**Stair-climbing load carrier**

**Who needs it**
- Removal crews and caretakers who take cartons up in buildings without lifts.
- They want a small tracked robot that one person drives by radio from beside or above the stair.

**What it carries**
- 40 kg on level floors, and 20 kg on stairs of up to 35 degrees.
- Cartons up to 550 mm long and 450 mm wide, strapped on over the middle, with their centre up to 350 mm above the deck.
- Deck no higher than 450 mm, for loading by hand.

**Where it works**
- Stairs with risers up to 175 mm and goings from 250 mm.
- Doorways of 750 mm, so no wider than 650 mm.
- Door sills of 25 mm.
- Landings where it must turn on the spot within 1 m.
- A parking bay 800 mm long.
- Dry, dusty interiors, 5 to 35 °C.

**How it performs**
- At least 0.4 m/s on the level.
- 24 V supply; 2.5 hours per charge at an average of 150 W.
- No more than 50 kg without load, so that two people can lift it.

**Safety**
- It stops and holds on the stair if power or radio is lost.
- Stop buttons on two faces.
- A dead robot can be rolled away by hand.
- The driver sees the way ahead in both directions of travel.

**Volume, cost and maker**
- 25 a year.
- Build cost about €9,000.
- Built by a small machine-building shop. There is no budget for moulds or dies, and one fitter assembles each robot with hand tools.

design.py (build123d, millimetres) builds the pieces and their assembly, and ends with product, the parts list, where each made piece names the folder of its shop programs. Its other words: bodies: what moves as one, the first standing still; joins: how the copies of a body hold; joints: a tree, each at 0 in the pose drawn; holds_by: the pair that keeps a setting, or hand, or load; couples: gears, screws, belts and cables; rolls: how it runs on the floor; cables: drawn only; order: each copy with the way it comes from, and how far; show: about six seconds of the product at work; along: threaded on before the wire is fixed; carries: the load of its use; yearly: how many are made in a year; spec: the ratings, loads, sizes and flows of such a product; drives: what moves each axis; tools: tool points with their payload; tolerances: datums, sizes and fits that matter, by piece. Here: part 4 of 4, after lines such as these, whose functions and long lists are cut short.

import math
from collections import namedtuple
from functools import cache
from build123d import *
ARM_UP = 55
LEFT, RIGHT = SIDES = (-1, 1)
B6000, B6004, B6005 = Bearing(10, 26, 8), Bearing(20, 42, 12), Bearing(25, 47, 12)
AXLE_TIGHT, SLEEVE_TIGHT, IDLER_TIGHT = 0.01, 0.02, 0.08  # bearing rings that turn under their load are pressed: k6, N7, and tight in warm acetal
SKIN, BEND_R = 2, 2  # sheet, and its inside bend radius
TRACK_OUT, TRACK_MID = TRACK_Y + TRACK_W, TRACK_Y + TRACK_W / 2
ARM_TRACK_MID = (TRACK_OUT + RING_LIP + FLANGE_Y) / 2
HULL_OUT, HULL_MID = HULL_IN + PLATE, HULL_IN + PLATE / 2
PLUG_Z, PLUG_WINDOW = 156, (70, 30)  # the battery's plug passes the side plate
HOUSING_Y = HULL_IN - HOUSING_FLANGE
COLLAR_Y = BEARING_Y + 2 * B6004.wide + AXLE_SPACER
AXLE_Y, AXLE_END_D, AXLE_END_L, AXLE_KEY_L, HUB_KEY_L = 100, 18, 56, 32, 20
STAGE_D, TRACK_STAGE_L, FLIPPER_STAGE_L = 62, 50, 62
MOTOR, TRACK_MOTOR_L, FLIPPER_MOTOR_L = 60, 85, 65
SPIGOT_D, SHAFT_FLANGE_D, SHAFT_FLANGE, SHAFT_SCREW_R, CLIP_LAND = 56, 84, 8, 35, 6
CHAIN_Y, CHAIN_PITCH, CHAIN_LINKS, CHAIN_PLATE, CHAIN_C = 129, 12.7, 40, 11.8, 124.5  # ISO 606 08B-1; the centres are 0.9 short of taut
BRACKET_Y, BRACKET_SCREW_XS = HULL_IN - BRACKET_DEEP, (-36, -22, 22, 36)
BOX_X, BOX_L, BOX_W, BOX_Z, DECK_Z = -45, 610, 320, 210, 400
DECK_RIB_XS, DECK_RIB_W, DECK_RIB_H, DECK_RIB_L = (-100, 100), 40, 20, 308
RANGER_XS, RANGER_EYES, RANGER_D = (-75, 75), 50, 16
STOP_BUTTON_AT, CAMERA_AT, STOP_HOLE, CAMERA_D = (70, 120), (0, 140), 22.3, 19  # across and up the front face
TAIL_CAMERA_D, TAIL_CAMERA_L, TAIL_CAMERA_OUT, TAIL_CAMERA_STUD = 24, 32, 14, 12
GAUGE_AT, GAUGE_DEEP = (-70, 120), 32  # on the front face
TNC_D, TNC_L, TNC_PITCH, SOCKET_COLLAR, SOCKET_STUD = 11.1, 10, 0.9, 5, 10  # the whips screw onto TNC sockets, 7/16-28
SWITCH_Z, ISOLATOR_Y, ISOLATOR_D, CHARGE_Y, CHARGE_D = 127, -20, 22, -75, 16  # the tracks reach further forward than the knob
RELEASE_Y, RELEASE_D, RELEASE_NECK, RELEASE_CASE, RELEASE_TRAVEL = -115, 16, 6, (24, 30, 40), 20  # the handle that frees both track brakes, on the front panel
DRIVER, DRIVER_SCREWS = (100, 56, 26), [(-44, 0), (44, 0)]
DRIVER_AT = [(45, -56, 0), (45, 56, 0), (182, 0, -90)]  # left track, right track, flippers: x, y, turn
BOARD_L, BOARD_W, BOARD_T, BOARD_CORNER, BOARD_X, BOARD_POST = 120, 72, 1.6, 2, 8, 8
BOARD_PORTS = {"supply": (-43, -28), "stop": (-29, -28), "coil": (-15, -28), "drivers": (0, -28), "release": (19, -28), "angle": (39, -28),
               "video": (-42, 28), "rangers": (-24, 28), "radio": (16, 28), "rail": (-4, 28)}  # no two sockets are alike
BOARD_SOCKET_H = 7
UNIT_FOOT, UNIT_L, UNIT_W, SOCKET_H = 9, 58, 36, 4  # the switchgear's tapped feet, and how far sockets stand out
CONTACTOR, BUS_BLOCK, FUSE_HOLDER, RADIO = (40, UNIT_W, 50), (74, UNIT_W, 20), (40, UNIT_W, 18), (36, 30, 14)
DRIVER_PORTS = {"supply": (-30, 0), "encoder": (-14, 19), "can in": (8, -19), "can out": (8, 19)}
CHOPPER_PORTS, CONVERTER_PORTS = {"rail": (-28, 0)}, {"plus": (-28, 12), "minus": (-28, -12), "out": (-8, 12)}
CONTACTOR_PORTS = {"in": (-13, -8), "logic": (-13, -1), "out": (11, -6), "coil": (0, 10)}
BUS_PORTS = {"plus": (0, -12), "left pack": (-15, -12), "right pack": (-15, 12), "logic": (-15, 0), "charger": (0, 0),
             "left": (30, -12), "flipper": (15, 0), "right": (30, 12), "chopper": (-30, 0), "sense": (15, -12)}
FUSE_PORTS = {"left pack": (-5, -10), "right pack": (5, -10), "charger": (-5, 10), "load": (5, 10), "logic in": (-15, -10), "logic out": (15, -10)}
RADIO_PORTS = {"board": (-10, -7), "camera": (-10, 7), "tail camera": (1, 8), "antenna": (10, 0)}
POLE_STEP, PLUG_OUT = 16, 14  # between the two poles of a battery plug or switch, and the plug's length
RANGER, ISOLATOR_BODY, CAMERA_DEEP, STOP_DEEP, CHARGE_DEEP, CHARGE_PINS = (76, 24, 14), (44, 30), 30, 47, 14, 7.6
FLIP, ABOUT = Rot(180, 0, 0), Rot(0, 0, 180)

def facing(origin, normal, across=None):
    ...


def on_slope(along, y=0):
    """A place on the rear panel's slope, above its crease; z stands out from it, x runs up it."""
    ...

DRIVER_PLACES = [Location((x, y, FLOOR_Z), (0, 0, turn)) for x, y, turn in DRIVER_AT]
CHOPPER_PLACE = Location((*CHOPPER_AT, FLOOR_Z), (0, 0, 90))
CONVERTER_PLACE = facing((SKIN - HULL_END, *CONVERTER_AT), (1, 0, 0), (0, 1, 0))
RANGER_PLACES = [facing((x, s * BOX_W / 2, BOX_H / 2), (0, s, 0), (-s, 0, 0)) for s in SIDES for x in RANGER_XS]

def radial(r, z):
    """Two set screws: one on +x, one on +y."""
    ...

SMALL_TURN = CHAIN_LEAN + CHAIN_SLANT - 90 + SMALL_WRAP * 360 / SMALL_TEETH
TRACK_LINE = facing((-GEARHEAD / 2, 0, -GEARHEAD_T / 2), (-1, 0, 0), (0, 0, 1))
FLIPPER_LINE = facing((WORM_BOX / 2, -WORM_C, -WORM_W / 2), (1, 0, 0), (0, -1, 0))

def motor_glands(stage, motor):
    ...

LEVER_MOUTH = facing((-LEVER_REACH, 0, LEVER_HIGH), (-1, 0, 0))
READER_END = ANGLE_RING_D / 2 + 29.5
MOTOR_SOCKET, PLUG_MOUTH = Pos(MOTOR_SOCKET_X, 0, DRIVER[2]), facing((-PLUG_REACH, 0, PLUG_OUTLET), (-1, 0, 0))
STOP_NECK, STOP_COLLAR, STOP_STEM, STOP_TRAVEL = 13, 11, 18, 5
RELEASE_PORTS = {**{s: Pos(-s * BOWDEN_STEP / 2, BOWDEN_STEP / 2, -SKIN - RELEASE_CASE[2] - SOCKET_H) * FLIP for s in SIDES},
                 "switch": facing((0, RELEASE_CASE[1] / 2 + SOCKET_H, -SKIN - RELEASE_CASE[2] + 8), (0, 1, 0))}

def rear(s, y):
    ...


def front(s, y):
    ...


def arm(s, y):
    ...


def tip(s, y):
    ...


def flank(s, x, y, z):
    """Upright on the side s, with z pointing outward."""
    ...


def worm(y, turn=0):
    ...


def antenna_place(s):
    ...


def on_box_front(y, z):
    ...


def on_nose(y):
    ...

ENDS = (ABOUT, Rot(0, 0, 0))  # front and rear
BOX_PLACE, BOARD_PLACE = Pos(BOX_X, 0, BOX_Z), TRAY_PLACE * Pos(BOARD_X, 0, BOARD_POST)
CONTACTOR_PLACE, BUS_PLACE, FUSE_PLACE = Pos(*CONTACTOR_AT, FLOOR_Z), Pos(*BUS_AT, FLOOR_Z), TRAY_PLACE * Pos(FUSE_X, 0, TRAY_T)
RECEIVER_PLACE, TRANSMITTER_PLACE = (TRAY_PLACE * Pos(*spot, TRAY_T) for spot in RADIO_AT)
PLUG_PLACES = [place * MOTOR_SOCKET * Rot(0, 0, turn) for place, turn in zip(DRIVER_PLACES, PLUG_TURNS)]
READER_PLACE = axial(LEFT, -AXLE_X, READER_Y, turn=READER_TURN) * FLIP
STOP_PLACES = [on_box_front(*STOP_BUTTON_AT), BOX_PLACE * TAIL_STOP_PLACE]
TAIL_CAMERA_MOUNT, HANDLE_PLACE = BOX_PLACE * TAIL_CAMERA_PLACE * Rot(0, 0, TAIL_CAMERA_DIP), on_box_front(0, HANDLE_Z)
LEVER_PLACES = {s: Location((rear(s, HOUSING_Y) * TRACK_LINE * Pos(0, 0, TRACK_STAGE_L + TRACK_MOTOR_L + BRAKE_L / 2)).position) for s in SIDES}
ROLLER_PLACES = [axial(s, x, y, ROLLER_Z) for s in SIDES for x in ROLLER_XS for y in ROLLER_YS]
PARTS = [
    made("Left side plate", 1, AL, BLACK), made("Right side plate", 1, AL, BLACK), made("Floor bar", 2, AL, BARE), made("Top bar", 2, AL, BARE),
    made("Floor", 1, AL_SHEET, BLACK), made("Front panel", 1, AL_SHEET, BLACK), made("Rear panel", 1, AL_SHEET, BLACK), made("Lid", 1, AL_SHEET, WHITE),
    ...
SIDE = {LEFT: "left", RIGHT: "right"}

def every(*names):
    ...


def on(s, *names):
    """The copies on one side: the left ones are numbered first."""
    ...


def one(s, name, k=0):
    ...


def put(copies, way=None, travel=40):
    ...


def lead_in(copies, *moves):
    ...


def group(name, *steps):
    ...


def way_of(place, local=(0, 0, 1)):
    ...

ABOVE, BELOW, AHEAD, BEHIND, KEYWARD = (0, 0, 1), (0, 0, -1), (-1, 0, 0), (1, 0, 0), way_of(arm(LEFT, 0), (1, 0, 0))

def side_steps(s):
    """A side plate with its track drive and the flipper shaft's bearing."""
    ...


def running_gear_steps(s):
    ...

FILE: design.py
def panel_steps(k):
    """The front (0) or rear (1) panel with what it carries."""
    e, name = SIDES[k], ("front", "rear")[k]
    outward = way_of(ENDS[k] * on_slope(0))
    inside = [-v for v in outward]
    fittings = [
        [put(["Isolator switch-1", "Charging socket-1", "Release case-1", "Converter-1"], BEHIND, 200), put(["Isolator nut-1", "Socket nut-1", "Release nut-1"], AHEAD), put(["Isolator knob-1", "Release handle-1"], AHEAD, 60), put(UNIT_SCREW_NAMES[-2:], AHEAD),
         put("Brake chopper-1", ABOVE, 200), put(UNIT_SCREW_NAMES[-4:-2], BELOW)],
        [put(on(e, "Lashing loop"), outward), put(on(e, "Loop nut"), inside, 200), *[put(f"@{SIDE[s]} antenna foot", outward) for s in SIDES], put(every("Foot screw", "Coax bush"), inside, 200),
         put("Motor driver-3", ABOVE, 200), put(UNIT_SCREW_NAMES[-6:-4], BELOW)],
    ][k]
    screws = on(e, "Panel screw")
    return [
        group(f"{name} end", put(f"{name.title()} panel-1"), *fittings),
        lead_in(f"@{name} end", (e * 200, 0, -20)),
        put([screws[0], screws[3], *screws[6:]], BELOW), put([screws[1], screws[4]], (e, 0, 0)), put([screws[2], screws[5]], outward),
    ]


TO_LEFT, TO_RIGHT, ALONG_WHIP = (0, -1, 0), (0, 1, 0), way_of(antenna_place(LEFT))
UNIT_SCREW_NAMES = every("Unit screw")
ORDER = [
    group("flipper drive", put("Drive bracket-1"), put(every("Flipper gearmotor", "Flipper gearmotor output"), TO_LEFT, 70), put(every("Gearbox washer"), TO_RIGHT, 60), put(every("Gearbox screw"), TO_RIGHT, 90),
          put("Small sprocket-1", TO_RIGHT, 50), *[lead_in(name, [14 * v for v in way_of(worm(0, SMALL_TURN) * place)], (0, 40, 0)) for name, place in zip(every("Sprocket set screw"), radial(0, 0))],
          put(every("Shoe screw"), ABOVE, 50), put(every("Shoe nut"), ABOVE), lead_in("Chain shoe-1", (0, 0, -10), (-40, 0, 0))),
    *side_steps(LEFT), *side_steps(RIGHT),
    group("bushed sprocket", put("Large sprocket-1"), put("Clutch bush-1", TO_LEFT)),
    group("clutch", put("Clutch hub-1"), *[put(name, TO_LEFT, 60) for name in ("Clutch lining-1", "@bushed sprocket", "Clutch lining-2", "Pressure plate-1", "Disc spring-1", "Ring nut-1")]),
    group("flipper shaft", put("Flipper shaft-1"), put("Angle encoder ring-1", TO_LEFT, 190), put("Clutch key-1", KEYWARD), put("Clutch key-2", [-v for v in KEYWARD]), put("@clutch", TO_RIGHT, 190),
          put(every("Hub set screw"), way_of(arm(RIGHT, 0), (0, 1, 0)), 70), *[put(name, way_of(arm(LEFT, 0) * FLIP * place), 70) for name, place in zip(every("Ring set screw"), radial(0, 0))],
          *[put(one(s, "Shaft circlip"), (0, s, 0), 130) for s in SIDES]),
    put("@left side"), put(every("Floor bar", "Top bar"), TO_RIGHT, 120), put(on(LEFT, "Bar screw"), TO_LEFT, 90), put("@flipper shaft", TO_RIGHT, 450),
    put("@right side", TO_RIGHT, 280), put(on(RIGHT, "Bar screw"), TO_RIGHT, 120), {**put("Chain-1"), "in_place": "wound"},
    group("tray", put("Board tray-1"), put(every("Board standoff"), BELOW), put(every("Fuse holder", "Radio receiver", "Video transmitter"), ABOVE), put(every("Tray unit screw"), BELOW), put("Controller board-1", ABOVE), put(every("Board screw"), ABOVE)),
    group("floor", put("Floor-1"), put(every("Motor driver")[:2] + every("Contactor", "Bus block", "Tray post"), ABOVE), put(UNIT_SCREW_NAMES[:-6], BELOW)),
    put("@floor", BELOW, 100), put(every("Floor screw"), BELOW), *[lead_in(name, (0, 0, 12), (0, -s * DRIVER_AT[1][1], 0), (0, 0, 120)) for s, name in zip(SIDES, every("Motor plug"))],
    put("@tray", ABOVE, 100), put(every("Tray screw"), ABOVE, 100),
    *[group(f"{SIDE[s]} antenna foot", put(one(s, "Antenna foot")), put(one(s, "Antenna socket"), ALONG_WHIP)) for s in SIDES],  # the sockets' leads are plugged into the radios before the box goes on
    *panel_steps(0), *panel_steps(1), put("Motor plug-3", ABOVE, 150), *running_gear_steps(LEFT), *running_gear_steps(RIGHT),
    group("box", put("Hood-1"), *[lead_in(every("Clinch nut")[k::2], (0, 0, 30), (0, -60 * s, 0), (0, 0, -60)) for k, s in enumerate(SIDES)],
          *[{**put(name, BELOW, 200), "turn": {"at": [BOX_X + x, 0, DECK_Z], "axis": [0, 0, 1], "angle": 50}} for name, x in zip(every("Deck rib"), DECK_RIB_XS)],
          put(["Box front-1", "Box back-1"], BELOW, 200), *[lead_in(on(s, "Ranger stud"), (0, -60 * s, 0), (0, 0, -150)) for s in SIDES],
          *[lead_in(on(s, "Ultrasonic ranger"), (0, -60 * s, 0), (0, 0, -150)) for s in SIDES], *[lead_in(on(s, "Ranger screw"), (0, -60 * s, 0), (0, 0, -150)) for s in SIDES],
          put(["Stop button body-1", "Stop button head-1"], AHEAD), put(["Camera-1", "Battery gauge-1", "Tow handle-1"] + every("Lashing loop")[:2], AHEAD),
          lead_in(["Stop button nut-1", "Camera nut-1", "Gauge nut-1"] + every("Loop nut")[:4] + every("Handle washer"), (50, 0, 0), (0, 0, -180)), lead_in(every("Handle screw"), (50, 0, 0), (0, 0, -180)),
          lead_in("Stop button contacts-1", (20, 0, 0), (0, 0, -180)), put("Tail camera-1", TO_RIGHT), lead_in("Tail camera nut-1", (0, -40, 0), (-20, 0, 0), (0, 0, -180)),
          put(["Stop button body-2", "Stop button head-2"], TO_RIGHT), lead_in("Stop button nut-2", (0, -50, 0), (0, 0, -180)), lead_in("Stop button contacts-2", (0, -20, 0), (0, 0, -180)),
          put("Box gasket-1", BELOW), put(every("Box spacer"), BELOW), put("Lid-1", BELOW), put(every("Box screw"), BELOW), put("Grommet-1", BELOW)),
    put("@box", ABOVE, 300), put(every("Lid screw"), ABOVE, 300), put(every("Antenna"), ALONG_WHIP, 300),
]

# ================================================================ cables
RED_WIRE, BLACK_WIRE, GREY_CABLE, MOTOR_CABLE = "red plastic", "black plastic", "grey plastic", "orange plastic"
BEND_RATIO, BOWDEN_RATIO = 3.6, 8  # bend radius over diameter


def wire(d, finish, start, start_lead, end, end_lead, *corners, ratio=BEND_RATIO):
    """From socket to socket: it leaves each straight by its lead and bends at each corner."""
    points = [start.position, (start * Pos(0, 0, start_lead)).position, *map(Vector, corners), (end * Pos(0, 0, end_lead)).position, end.position]
    ways = [(b - a).normalized() for a, b in zip(points, points[1:])]
    stations = [(points[0], ways[0])]
    for corner, before, after in zip(points[1:], ways, ways[1:]):
        reach = ratio * d * math.tan(math.radians(before.get_angle(after)) / 2)
        stations += [(corner - before * reach, before), (corner + after * reach, after)] if reach > 0.5 else []
    stations.append((points[-1], ways[-1]))
    return {"d": d, "finish": finish, "through": [["hull", [round(v, 2) for v in point], [round(v, 3) for v in way]] for point, way in stations]}


def sockets(place, height, ports):
    return {name: place * Pos(x, y, height) for name, (x, y) in ports.items()}


def motor_ports(place, stage, motor):
    return {name: place * gland for name, gland in zip(("motor", "encoder"), motor_glands(stage, motor))}


def poles(place, step=POLE_STEP):
    return {name: place * Pos(e * step / 2, 0) * FLIP for name, e in zip(("plus", "minus"), SIDES)}


PACK = {s: poles(flank(s, 0, HULL_OUT - PLUG_OUT, PLUG_Z)) for s in SIDES}
FUSE, RELAY, BUS = (sockets(place, body[2] + SOCKET_H, ports) for place, body, ports in ((FUSE_PLACE, FUSE_HOLDER, FUSE_PORTS), (CONTACTOR_PLACE, CONTACTOR, CONTACTOR_PORTS), (BUS_PLACE, BUS_BLOCK, BUS_PORTS)))
SWITCH, CHARGER = poles(on_nose(ISOLATOR_Y) * Pos(0, 0, -SKIN - ISOLATOR_BODY[1] - SOCKET_H)), poles(on_nose(CHARGE_Y) * Pos(0, 0, -CHARGE_DEEP), CHARGE_PINS)
DRIVERS = [{**sockets(place, DRIVER[2] + SOCKET_H, DRIVER_PORTS), "motor": plug * PLUG_MOUTH} for place, plug in zip(DRIVER_PLACES, PLUG_PLACES)]
CHOPPER, CONVERTER = sockets(CHOPPER_PLACE, DRIVER[2] + SOCKET_H, CHOPPER_PORTS), sockets(CONVERTER_PLACE, DRIVER[2] + SOCKET_H, CONVERTER_PORTS)
MOTORS = [motor_ports(rear(s, HOUSING_Y) * TRACK_LINE, TRACK_STAGE_L, TRACK_MOTOR_L) for s in SIDES] + [motor_ports(worm(BRACKET_Y) * FLIPPER_LINE, FLIPPER_STAGE_L, FLIPPER_MOTOR_L)]
BOARD = sockets(BOARD_PLACE, BOARD_T + BOARD_SOCKET_H, BOARD_PORTS)
RECEIVER, TRANSMITTER = (sockets(place, RADIO[2] + SOCKET_H, RADIO_PORTS) for place in (RECEIVER_PLACE, TRANSMITTER_PLACE))
RANGERS = [poles(BOX_PLACE * place * Pos(0, 0, -SKIN - RANGER[2] - SOCKET_H), RANGER_EYES) for place in RANGER_PLACES]
READER = READER_PLACE * facing((READER_END, 0, 5), (1, 0, 0))
STOPS, CAMERA_END = [poles(place * Pos(0, 0, -STOP_DEEP), 10) for place in STOP_PLACES], on_box_front(*CAMERA_AT) * Pos(0, 0, -CAMERA_DEEP) * FLIP
ANTENNA_ENDS = {s: antenna_place(s) * Pos(0, 0, -SOCKET_STUD) * FLIP for s in SIDES}
TAIL_CAMERA_END, GAUGE_END = TAIL_CAMERA_MOUNT * Pos(0, 0, -TAIL_CAMERA_STUD) * FLIP, on_box_front(*GAUGE_AT) * Pos(0, 0, -GAUGE_DEEP) * FLIP
RELEASE_ENDS, LEVER_ENDS = {name: on_nose(RELEASE_Y) * port for name, port in RELEASE_PORTS.items()}, {s: place * LEVER_MOUTH for s, place in LEVER_PLACES.items()}
COAX_TURN = 5.2  # from the socket's stud to where its lead turns into the hull

# Supply, 21 to 29.4 V: two 10 Ah packs in parallel, each with its protection board, through a 50 A fuse and the isolator; the charging socket reaches the packs through a 7.5 A fuse.
# Drive rail, at the packs' volts, 30 A, 45 A peak: contactor and bus block on 6 mm2 wire. Each branch has its fuse there: 25 A for a track's driver and 15 A for the flippers' (2.5 mm2),
#   15 A for the brake chopper (1.5 mm2), which takes the motors' braking power at 31 V when the packs are full or cut off, and 2 A for the board's precharge and sense lead.
# Each driver feeds one motor and its brake (orange cable: three phases and the brake pair) and reads its encoder (grey cable); all three are on the CAN bus.
#   The track motors' leads lie in loops, with 50 to spare at either end of the drives' slide.
# Logic rail, 24 V regulated, 2.3 A, from before the contactor through a 5 A fuse and the converter: controller board with its own 3 A fuse, contactor coil, brakes, the release handle's switch,
#   rangers and battery gauge (CAN), and the video transmitter, which feeds both cameras and sends the one that the board selects.
#   5 V, 0.5 A, from the board: radio receiver and angle encoder (SSI over RS-422). 3.3 V, 0.1 A: microcontroller, tilt sensor and transceivers.
# The board reads the packs' volts on the drive rail, and sends them to the gauge and over the radio. Under 24.5 V both warn and no flight is begun; the packs cut out at 21 V.
# Stop circuit, two channels, each through both buttons and a MOSFET on the board: one feeds the contactor's coil; the other, through the CAN lead, is the only feed of the drivers' gate drives and brakes,
#   so the brakes close whatever the drive rail does. A lost radio link opens both. The second channel also precharges the rail through 47 ohms; a rail that is live before that shows a welded contactor.
# Two Bowden cables, the last in the list, free the track brakes without power; while their handle is out, its switch keeps the drives off.
# The four leads into the box have a spare loop, so that it lifts off before they are unplugged. Plugs, lugs and the ties that hold the leads are not drawn
CABLES = [
    wire(7, MOTOR_CABLE, DRIVERS[0]["motor"], 26, MOTORS[0]["motor"], 71),
    wire(7, MOTOR_CABLE, DRIVERS[1]["motor"], 26, MOTORS[1]["motor"], 71),
    wire(7, MOTOR_CABLE, DRIVERS[2]["motor"], 16, MOTORS[2]["motor"], 24),
    wire(4, GREY_CABLE, DRIVERS[0]["encoder"], 15, MOTORS[0]["encoder"], 71, (20, -16, 90)),
    wire(4, GREY_CABLE, DRIVERS[1]["encoder"], 38, MOTORS[1]["encoder"], 45, (28, 36, 116)),
    wire(4, GREY_CABLE, DRIVERS[2]["encoder"], 11, MOTORS[2]["encoder"], 11, (180, 42, 98)),
    wire(6, BLACK_WIRE, BUS["left"], 30, DRIVERS[0]["supply"], 21),
    wire(6, BLACK_WIRE, BUS["right"], 20, DRIVERS[1]["supply"], 25),
    wire(6, BLACK_WIRE, BUS["flipper"], 15, DRIVERS[2]["supply"], 27, (-6, -20, 114), (90, 12, 115)),
    wire(4.5, RED_WIRE, RELAY["out"], 16, BUS["plus"], 10, (-55, -106, 117)),
    wire(4.5, BLACK_WIRE, PACK[RIGHT]["minus"], 5, BUS["right pack"], 13, (-17, 78, 127), (-21, 9, 104)),
    wire(4.5, RED_WIRE, PACK[RIGHT]["plus"], 7, FUSE["right pack"], 43, (-20, 100, 172), (-41, 84, 200), (-45, 25, 200)),
    wire(4.5, BLACK_WIRE, PACK[LEFT]["minus"], 9, BUS["left pack"], 18),
    wire(4.5, RED_WIRE, PACK[LEFT]["plus"], 6, FUSE["left pack"], 17, (-47, -82, 167)),
    wire(4.5, RED_WIRE, FUSE["load"], 14, SWITCH["plus"], 6, (-75, -27, 167)),
    wire(4.5, RED_WIRE, SWITCH["minus"], 6, RELAY["in"], 11, (-106, -113, 130)),
    wire(2.5, RED_WIRE, CHARGER["plus"], 6, FUSE["charger"], 10, (-108, -36, 159)),
    wire(2.5, BLACK_WIRE, CHARGER["minus"], 61, BUS["charger"], 8),
    wire(4.5, RED_WIRE, RELAY["logic"], 12, FUSE["logic in"], 17, (-77, -76, 167)),
    wire(2.5, RED_WIRE, FUSE["logic out"], 11, CONVERTER["plus"], 3, (-107, -23, 154)),
    wire(2.5, BLACK_WIRE, BUS["logic"], 7, CONVERTER["minus"], 2, (-201, 18, 125)),
    wire(4, BLACK_WIRE, CONVERTER["out"], 5, BOARD["supply"], 17, (-94, -22, 189)),
    wire(5, BLACK_WIRE, BUS["chopper"], 17, CHOPPER["rail"], 21),
    wire(3, GREY_CABLE, BUS["sense"], 9, BOARD["rail"], 16, (-65, 5, 106), (-3, 8, 146)),
    wire(3, GREY_CABLE, BOARD["coil"], 17, RELAY["coil"], 5, (-62, -80, 158)),
    wire(4, GREY_CABLE, BOARD["stop"], 7, STOPS[0]["minus"], 20, (-17, -64, 166), (-144, -63, 185), (-144, -63, 232), (-40, -40, 232), (-40, 65, 215), (-200, 80, 215)),
    wire(4, GREY_CABLE, STOPS[0]["plus"], 20, STOPS[1]["minus"], 20),
    wire(4, GREY_CABLE, BOARD["rangers"], 13, RANGERS[0]["plus"], 20, (-114, -48, 180), (-136, -63, 190), (-136, -63, 222), (0, -75, 222), (0, -115, 215), (-100, -115, 215), (-145, -110, 260)),
    wire(4, GREY_CABLE, TRANSMITTER["camera"], 15, CAMERA_END, 20, (-143, -56, 175), (-143, -56, 244), (-70, -25, 244), (-70, 25, 220), (-220, 30, 215)),
    wire(4, GREY_CABLE, TRANSMITTER["tail camera"], 36, TAIL_CAMERA_END, 20, (-111, -44, 187), (-137, -56, 188), (-137, -56, 237), (-20, -50, 240), (80, -90, 215), (200, -60, 215), (230, 60, 300)),
    wire(4, GREY_CABLE, RANGERS[0]["minus"], 16, RANGERS[1]["plus"], 16),
    wire(4, GREY_CABLE, RANGERS[1]["minus"], 5, RANGERS[3]["plus"], 25),
    wire(4, GREY_CABLE, RANGERS[3]["minus"], 16, RANGERS[2]["plus"], 16),
    wire(4, GREY_CABLE, RANGERS[2]["minus"], 30, GAUGE_END, 20),
    wire(4, GREY_CABLE, BOARD["drivers"], 32, DRIVERS[0]["can in"], 7, (0, -96, 153), (22, -80, 114)),
    wire(4, GREY_CABLE, DRIVERS[0]["can out"], 15, DRIVERS[1]["can in"], 15),
    wire(4, GREY_CABLE, DRIVERS[1]["can out"], 38, DRIVERS[2]["can in"], 15),
    wire(4, GREY_CABLE, BOARD["angle"], 12, READER, 16, (6, -90, 171)),
    wire(3, GREY_CABLE, BOARD["release"], 11, RELEASE_ENDS["switch"], 12, (-32, -94, 159)),
    wire(3, GREY_CABLE, BOARD["radio"], 14, RECEIVER["board"], 12),
    wire(3, GREY_CABLE, BOARD["video"], 6, TRANSMITTER["board"], 24, (-13, -9, 173)),
    wire(2, BLACK_WIRE, RECEIVER["antenna"], 8, ANTENNA_ENDS[LEFT], COAX_TURN, (267, -122, 172)),
    wire(2, BLACK_WIRE, TRANSMITTER["antenna"], 7, ANTENNA_ENDS[RIGHT], COAX_TURN, (170, 16, 161), (267, 122, 172)),
    wire(5, BLACK_WIRE, RELEASE_ENDS[LEFT], 30, LEVER_ENDS[LEFT], 30, (-135, -78, 190), ratio=BOWDEN_RATIO),
    wire(5, BLACK_WIRE, RELEASE_ENDS[RIGHT], 42, LEVER_ENDS[RIGHT], 30, (-190, -20, 175), (-185, 108, 188), ratio=BOWDEN_RATIO),
]

# ================================================================ product
ROLLER_NAMES, STOP_NAMES = every("Road roller"), ("stop button", "tail stop button")


def hinge(name, on_body, place):
    return {"name": name, "type": "hinge", "on": on_body, "moves": name, "at": [round(v, 3) for v in place.position], "axis": [0, 1, 0]}


product = {
    "name": "Tracked stair-climbing cargo robot",
    "yearly": 25,
    "pieces": {name: entry for name, _, entry in PARTS},
    "bodies": {
        "hull": ["Left side plate-1"],
        **{f"{SIDE[s]} track": on(s, "Rear axle", "Gearhead key", "Hub key", "Axle bearing inner", "Axle spacer", "Axle circlip", "Rear hub", "Drive pin", "Rear wheel", "Hub insert", "Hub screw", "End washer", "Track gearmotor output") + [one(s, "End screw")] for s in SIDES},
        **{f"{SIDE[s]} front wheel": on(s, "Wheel sleeve", "Wheel bearing outer", "Front wheel", "Sleeve screw", "Flipper wheel", "Wheel flange", "Ring insert", "Ring screw", "Flange screw") + [one(s, "Bore circlip", 1)] for s in SIDES},
        # The large sprocket and the linings turn with the shaft only until the clutch slips; the tracks and the chain run round their wheels
        "flippers": every("Flipper shaft", "Shaft circlip", "Shaft bearing inner", "Wheel bearing inner", "Long spacer", "Short spacer", "Flipper key", "Flipper hub", "Flipper plate", "Flipper screw", "Tip axle", "Tip bearing inner",
                          "Tip circlip", "Tip slider", "Tip screw", "Draw screw", "Track guide", "Guide washer", "Guide screw", "Flipper track", "Clutch key", "Clutch hub", "Clutch lining", "Large sprocket", "Clutch bush", "Pressure plate", "Disc spring", "Ring nut",
                          "Hub set screw", "Angle encoder ring", "Ring set screw", "Flipper washer") + [one(s, "End screw", 1) for s in SIDES],
        **{f"{SIDE[s]} idler": on(s, "Tip idler", "Idler flange", "Idler screw", "Tip bearing outer", "Idler circlip") for s in SIDES},
        "chain drive": every("Flipper gearmotor output", "Small sprocket", "Sprocket set screw"),
        **{f"roller {k + 1}": [name] for k, name in enumerate(ROLLER_NAMES)},
        **{name: [head] for name, head in zip(STOP_NAMES, every("Stop button head"))},
        "isolator": ["Isolator knob-1"],
        "brake release": ["Release handle-1"],
    },
    "joins": [
        *[[copy, f"{SIDE[s].title()} side plate-1", "press"] for s in SIDES for copy in on(s, "Dowel")],
        *[[one(s, seal), one(s, housing), "press"] for s in SIDES for seal, housing in (("Axle seal", "Rear housing"), ("Shaft seal", "Shaft housing"))],
        *[[copy, one(s, seat), "press"] for s in SIDES for rings, seat in (("Axle bearing inner", "Rear axle"), ("Wheel bearing outer", "Wheel sleeve"), ("Tip bearing outer", "Tip idler")) for copy in on(s, rings)],
        *[[copy, one(s, seat), "press"] for s in SIDES for pressed, seat in (("Drive pin", "Rear hub"), ("Hub insert", "Rear wheel"), ("Ring insert", "Front wheel")) for copy in on(s, pressed)],
        ["Clutch bush-1", "Large sprocket-1", "press"],
        *[[plug, driver, "press"] for plug, driver in zip(every("Motor plug"), every("Motor driver"))],
        *[["Hood-1", copy, "weld"] for copy in every("Box front", "Box back", "Deck rib", "Ranger stud")],
        # Clinch nuts and standoffs are pressed in until the sheet flows into their groove
        *[[copy, "Hood-1", "press"] for copy in every("Clinch nut")],
        *[[copy, "Board tray-1", "press"] for copy in every("Board standoff")],
        *[[copy, "Rear panel-1", "press"] for copy in every("Coax bush")],
        *[[clip, pin, "snap"] for clip, pin in zip(every("Roller circlip"), every("Roller pin"))],
        *[[one(s, stuck), one(s, on_piece), "glue"] for s in SIDES for stuck, on_piece in (("Battery pad", "Battery pod"), ("Battery liner", "Battery"))],
    ],

    "joints": [
        *[hinge(f"{SIDE[s]} track", "hull", rear(s, TRACK_MID)) for s in SIDES],
        hinge("flippers", "hull", front(LEFT, 0)),
        *[hinge(f"{SIDE[s]} front wheel", "hull", front(s, TRACK_MID)) for s in SIDES],
        *[hinge(f"{SIDE[s]} idler", "flippers", tip(s, ARM_TRACK_MID)) for s in SIDES],
        hinge("chain drive", "hull", worm(CHAIN_Y)),
        *[hinge(f"roller {k + 1}", "hull", place) for k, place in enumerate(ROLLER_PLACES)],
        *[{"name": name, "type": "slide", "on": "hull", "moves": name, "at": list(place.position), "axis": list(way_of(place, (0, 0, -1))), "range": [0, STOP_TRAVEL], "holds_by": [head, body]}
          for name, place, head, body in zip(STOP_NAMES, STOP_PLACES, every("Stop button head"), every("Stop button body"))],
        {"name": "isolator", "type": "hinge", "on": "hull", "moves": "isolator", "at": list(on_nose(ISOLATOR_Y).position), "axis": [1, 0, 0], "range": [0, 90], "holds_by": ["Isolator knob-1", "Isolator switch-1"]},
        {"name": "brake release", "type": "slide", "on": "hull", "moves": "brake release", "at": list(on_nose(RELEASE_Y).position), "axis": list(AHEAD), "range": [0, RELEASE_TRAVEL], "holds_by": ["Release handle-1", "Release case-1"]},
    ],
    "couples": [
        *[{"follows": f"{SIDE[s]} front wheel", "drive": f"{SIDE[s]} track", "between": on(s, "Front wheel", "Rear wheel"), "belt": one(s, "Main track")} for s in SIDES],
        *[{"follows": f"{SIDE[s]} idler", "drive": f"{SIDE[s]} front wheel", "between": on(s, "Tip idler", "Flipper wheel"), "belt": one(s, "Flipper track")} for s in SIDES],
        {"follows": "chain drive", "drive": "flippers", "between": ["Small sprocket-1", "Large sprocket-1"], "belt": "Chain-1"},  # the small sprocket is the one that drives
    ],
    "drives": [
        *[{"joint": f"{SIDE[s]} track", "by": on(s, "Track gearmotor", "Track gearmotor output"), "rated": 30, "peak": 45, "speed": 300, "brake": True} for s in SIDES],
        {"joint": "flippers", "by": every("Flipper gearmotor", "Flipper gearmotor output"), "rated": 150, "peak": 195, "speed": 12, "brake": True},
    ],
    # It runs on its tracks, which the rear wheels drive; no wheel touches the floor
    "rolls": {"along": [-1, 0, 0], "wheels": [[f"{SIDE[s]} track", one(s, "Rear wheel")] for s in SIDES]},
    # 40 kg on level floors; 20 kg on stairs of 35 degrees. The load is strapped on over the deck's middle, no wider than 450, with its centre at most 350 above the deck.
    # It climbs tail first at 0.08 m/s, steered by the tail camera, with the flippers downhill. The controller works them by the tilt sensor, the encoders and the flipper motor's current:
    #   First step: they swing over to 220 degrees and lift the tail by 28, above the nosing; it drives up, sets the tail down and swings them forward again. No track climbs a riser.
    #     The lift weighs the load roughly: over 130 N m as it begins (too heavy) or under 25 at its top (too high or too far forward), the tail is lowered and the flight refused.
    #   Flight: they lie in line with the tracks (12 degrees down), and press down on the tread whenever the hull pitches beyond the stair; 4 degrees beyond, it stops.
    #   Crest: with the top nosing under the hull's middle it creeps at 0.02 m/s, while they turn to 58 down and lay the hull on the landing.
    # It comes down flippers first, by the same moves in reverse. Outside these moves the controller stops at 15 degrees of pitch.
    "tools": [{"on": "Hood-1", "at": [BOX_X, 0, DECK_Z], "payload_kg": 40}],
    "carries": [{"on": ["Hood-1"], "newtons": 400}],
    "tolerances": {
        "Rear axle": {"general": "ISO 2768-mK", "features": [{"at": [0, (B6004.bore + AXLE_TIGHT) / 2, COLLAR_Y - AXLE_Y - B6004.wide], "size": "js6"}]},
        "Wheel sleeve": {"general": "ISO 2768-mK", "features": [{"at": [0, (B6005.outside - SLEEVE_TIGHT) / 2, CLIP_LAND + B6005.wide], "size": "JS7"}]},
    },
    "cables": CABLES,
    "order": ORDER,
    "show": [
        {"move": {"roll": 400}, "seconds": 1.5},
        {"move": {"flippers": -ARM_UP - 10}, "seconds": 1},
        {"move": {"flippers": 190 - ARM_UP}, "seconds": 2},
        {"move": {"roll": -300}, "seconds": 1.5},
        {"move": {"flippers": 0}, "seconds": 1},
    ],
    "spec": {"use": "vehicle", "grams": 40000, "volts": 24, "watts": 150, "run_hours": 2.5},
}
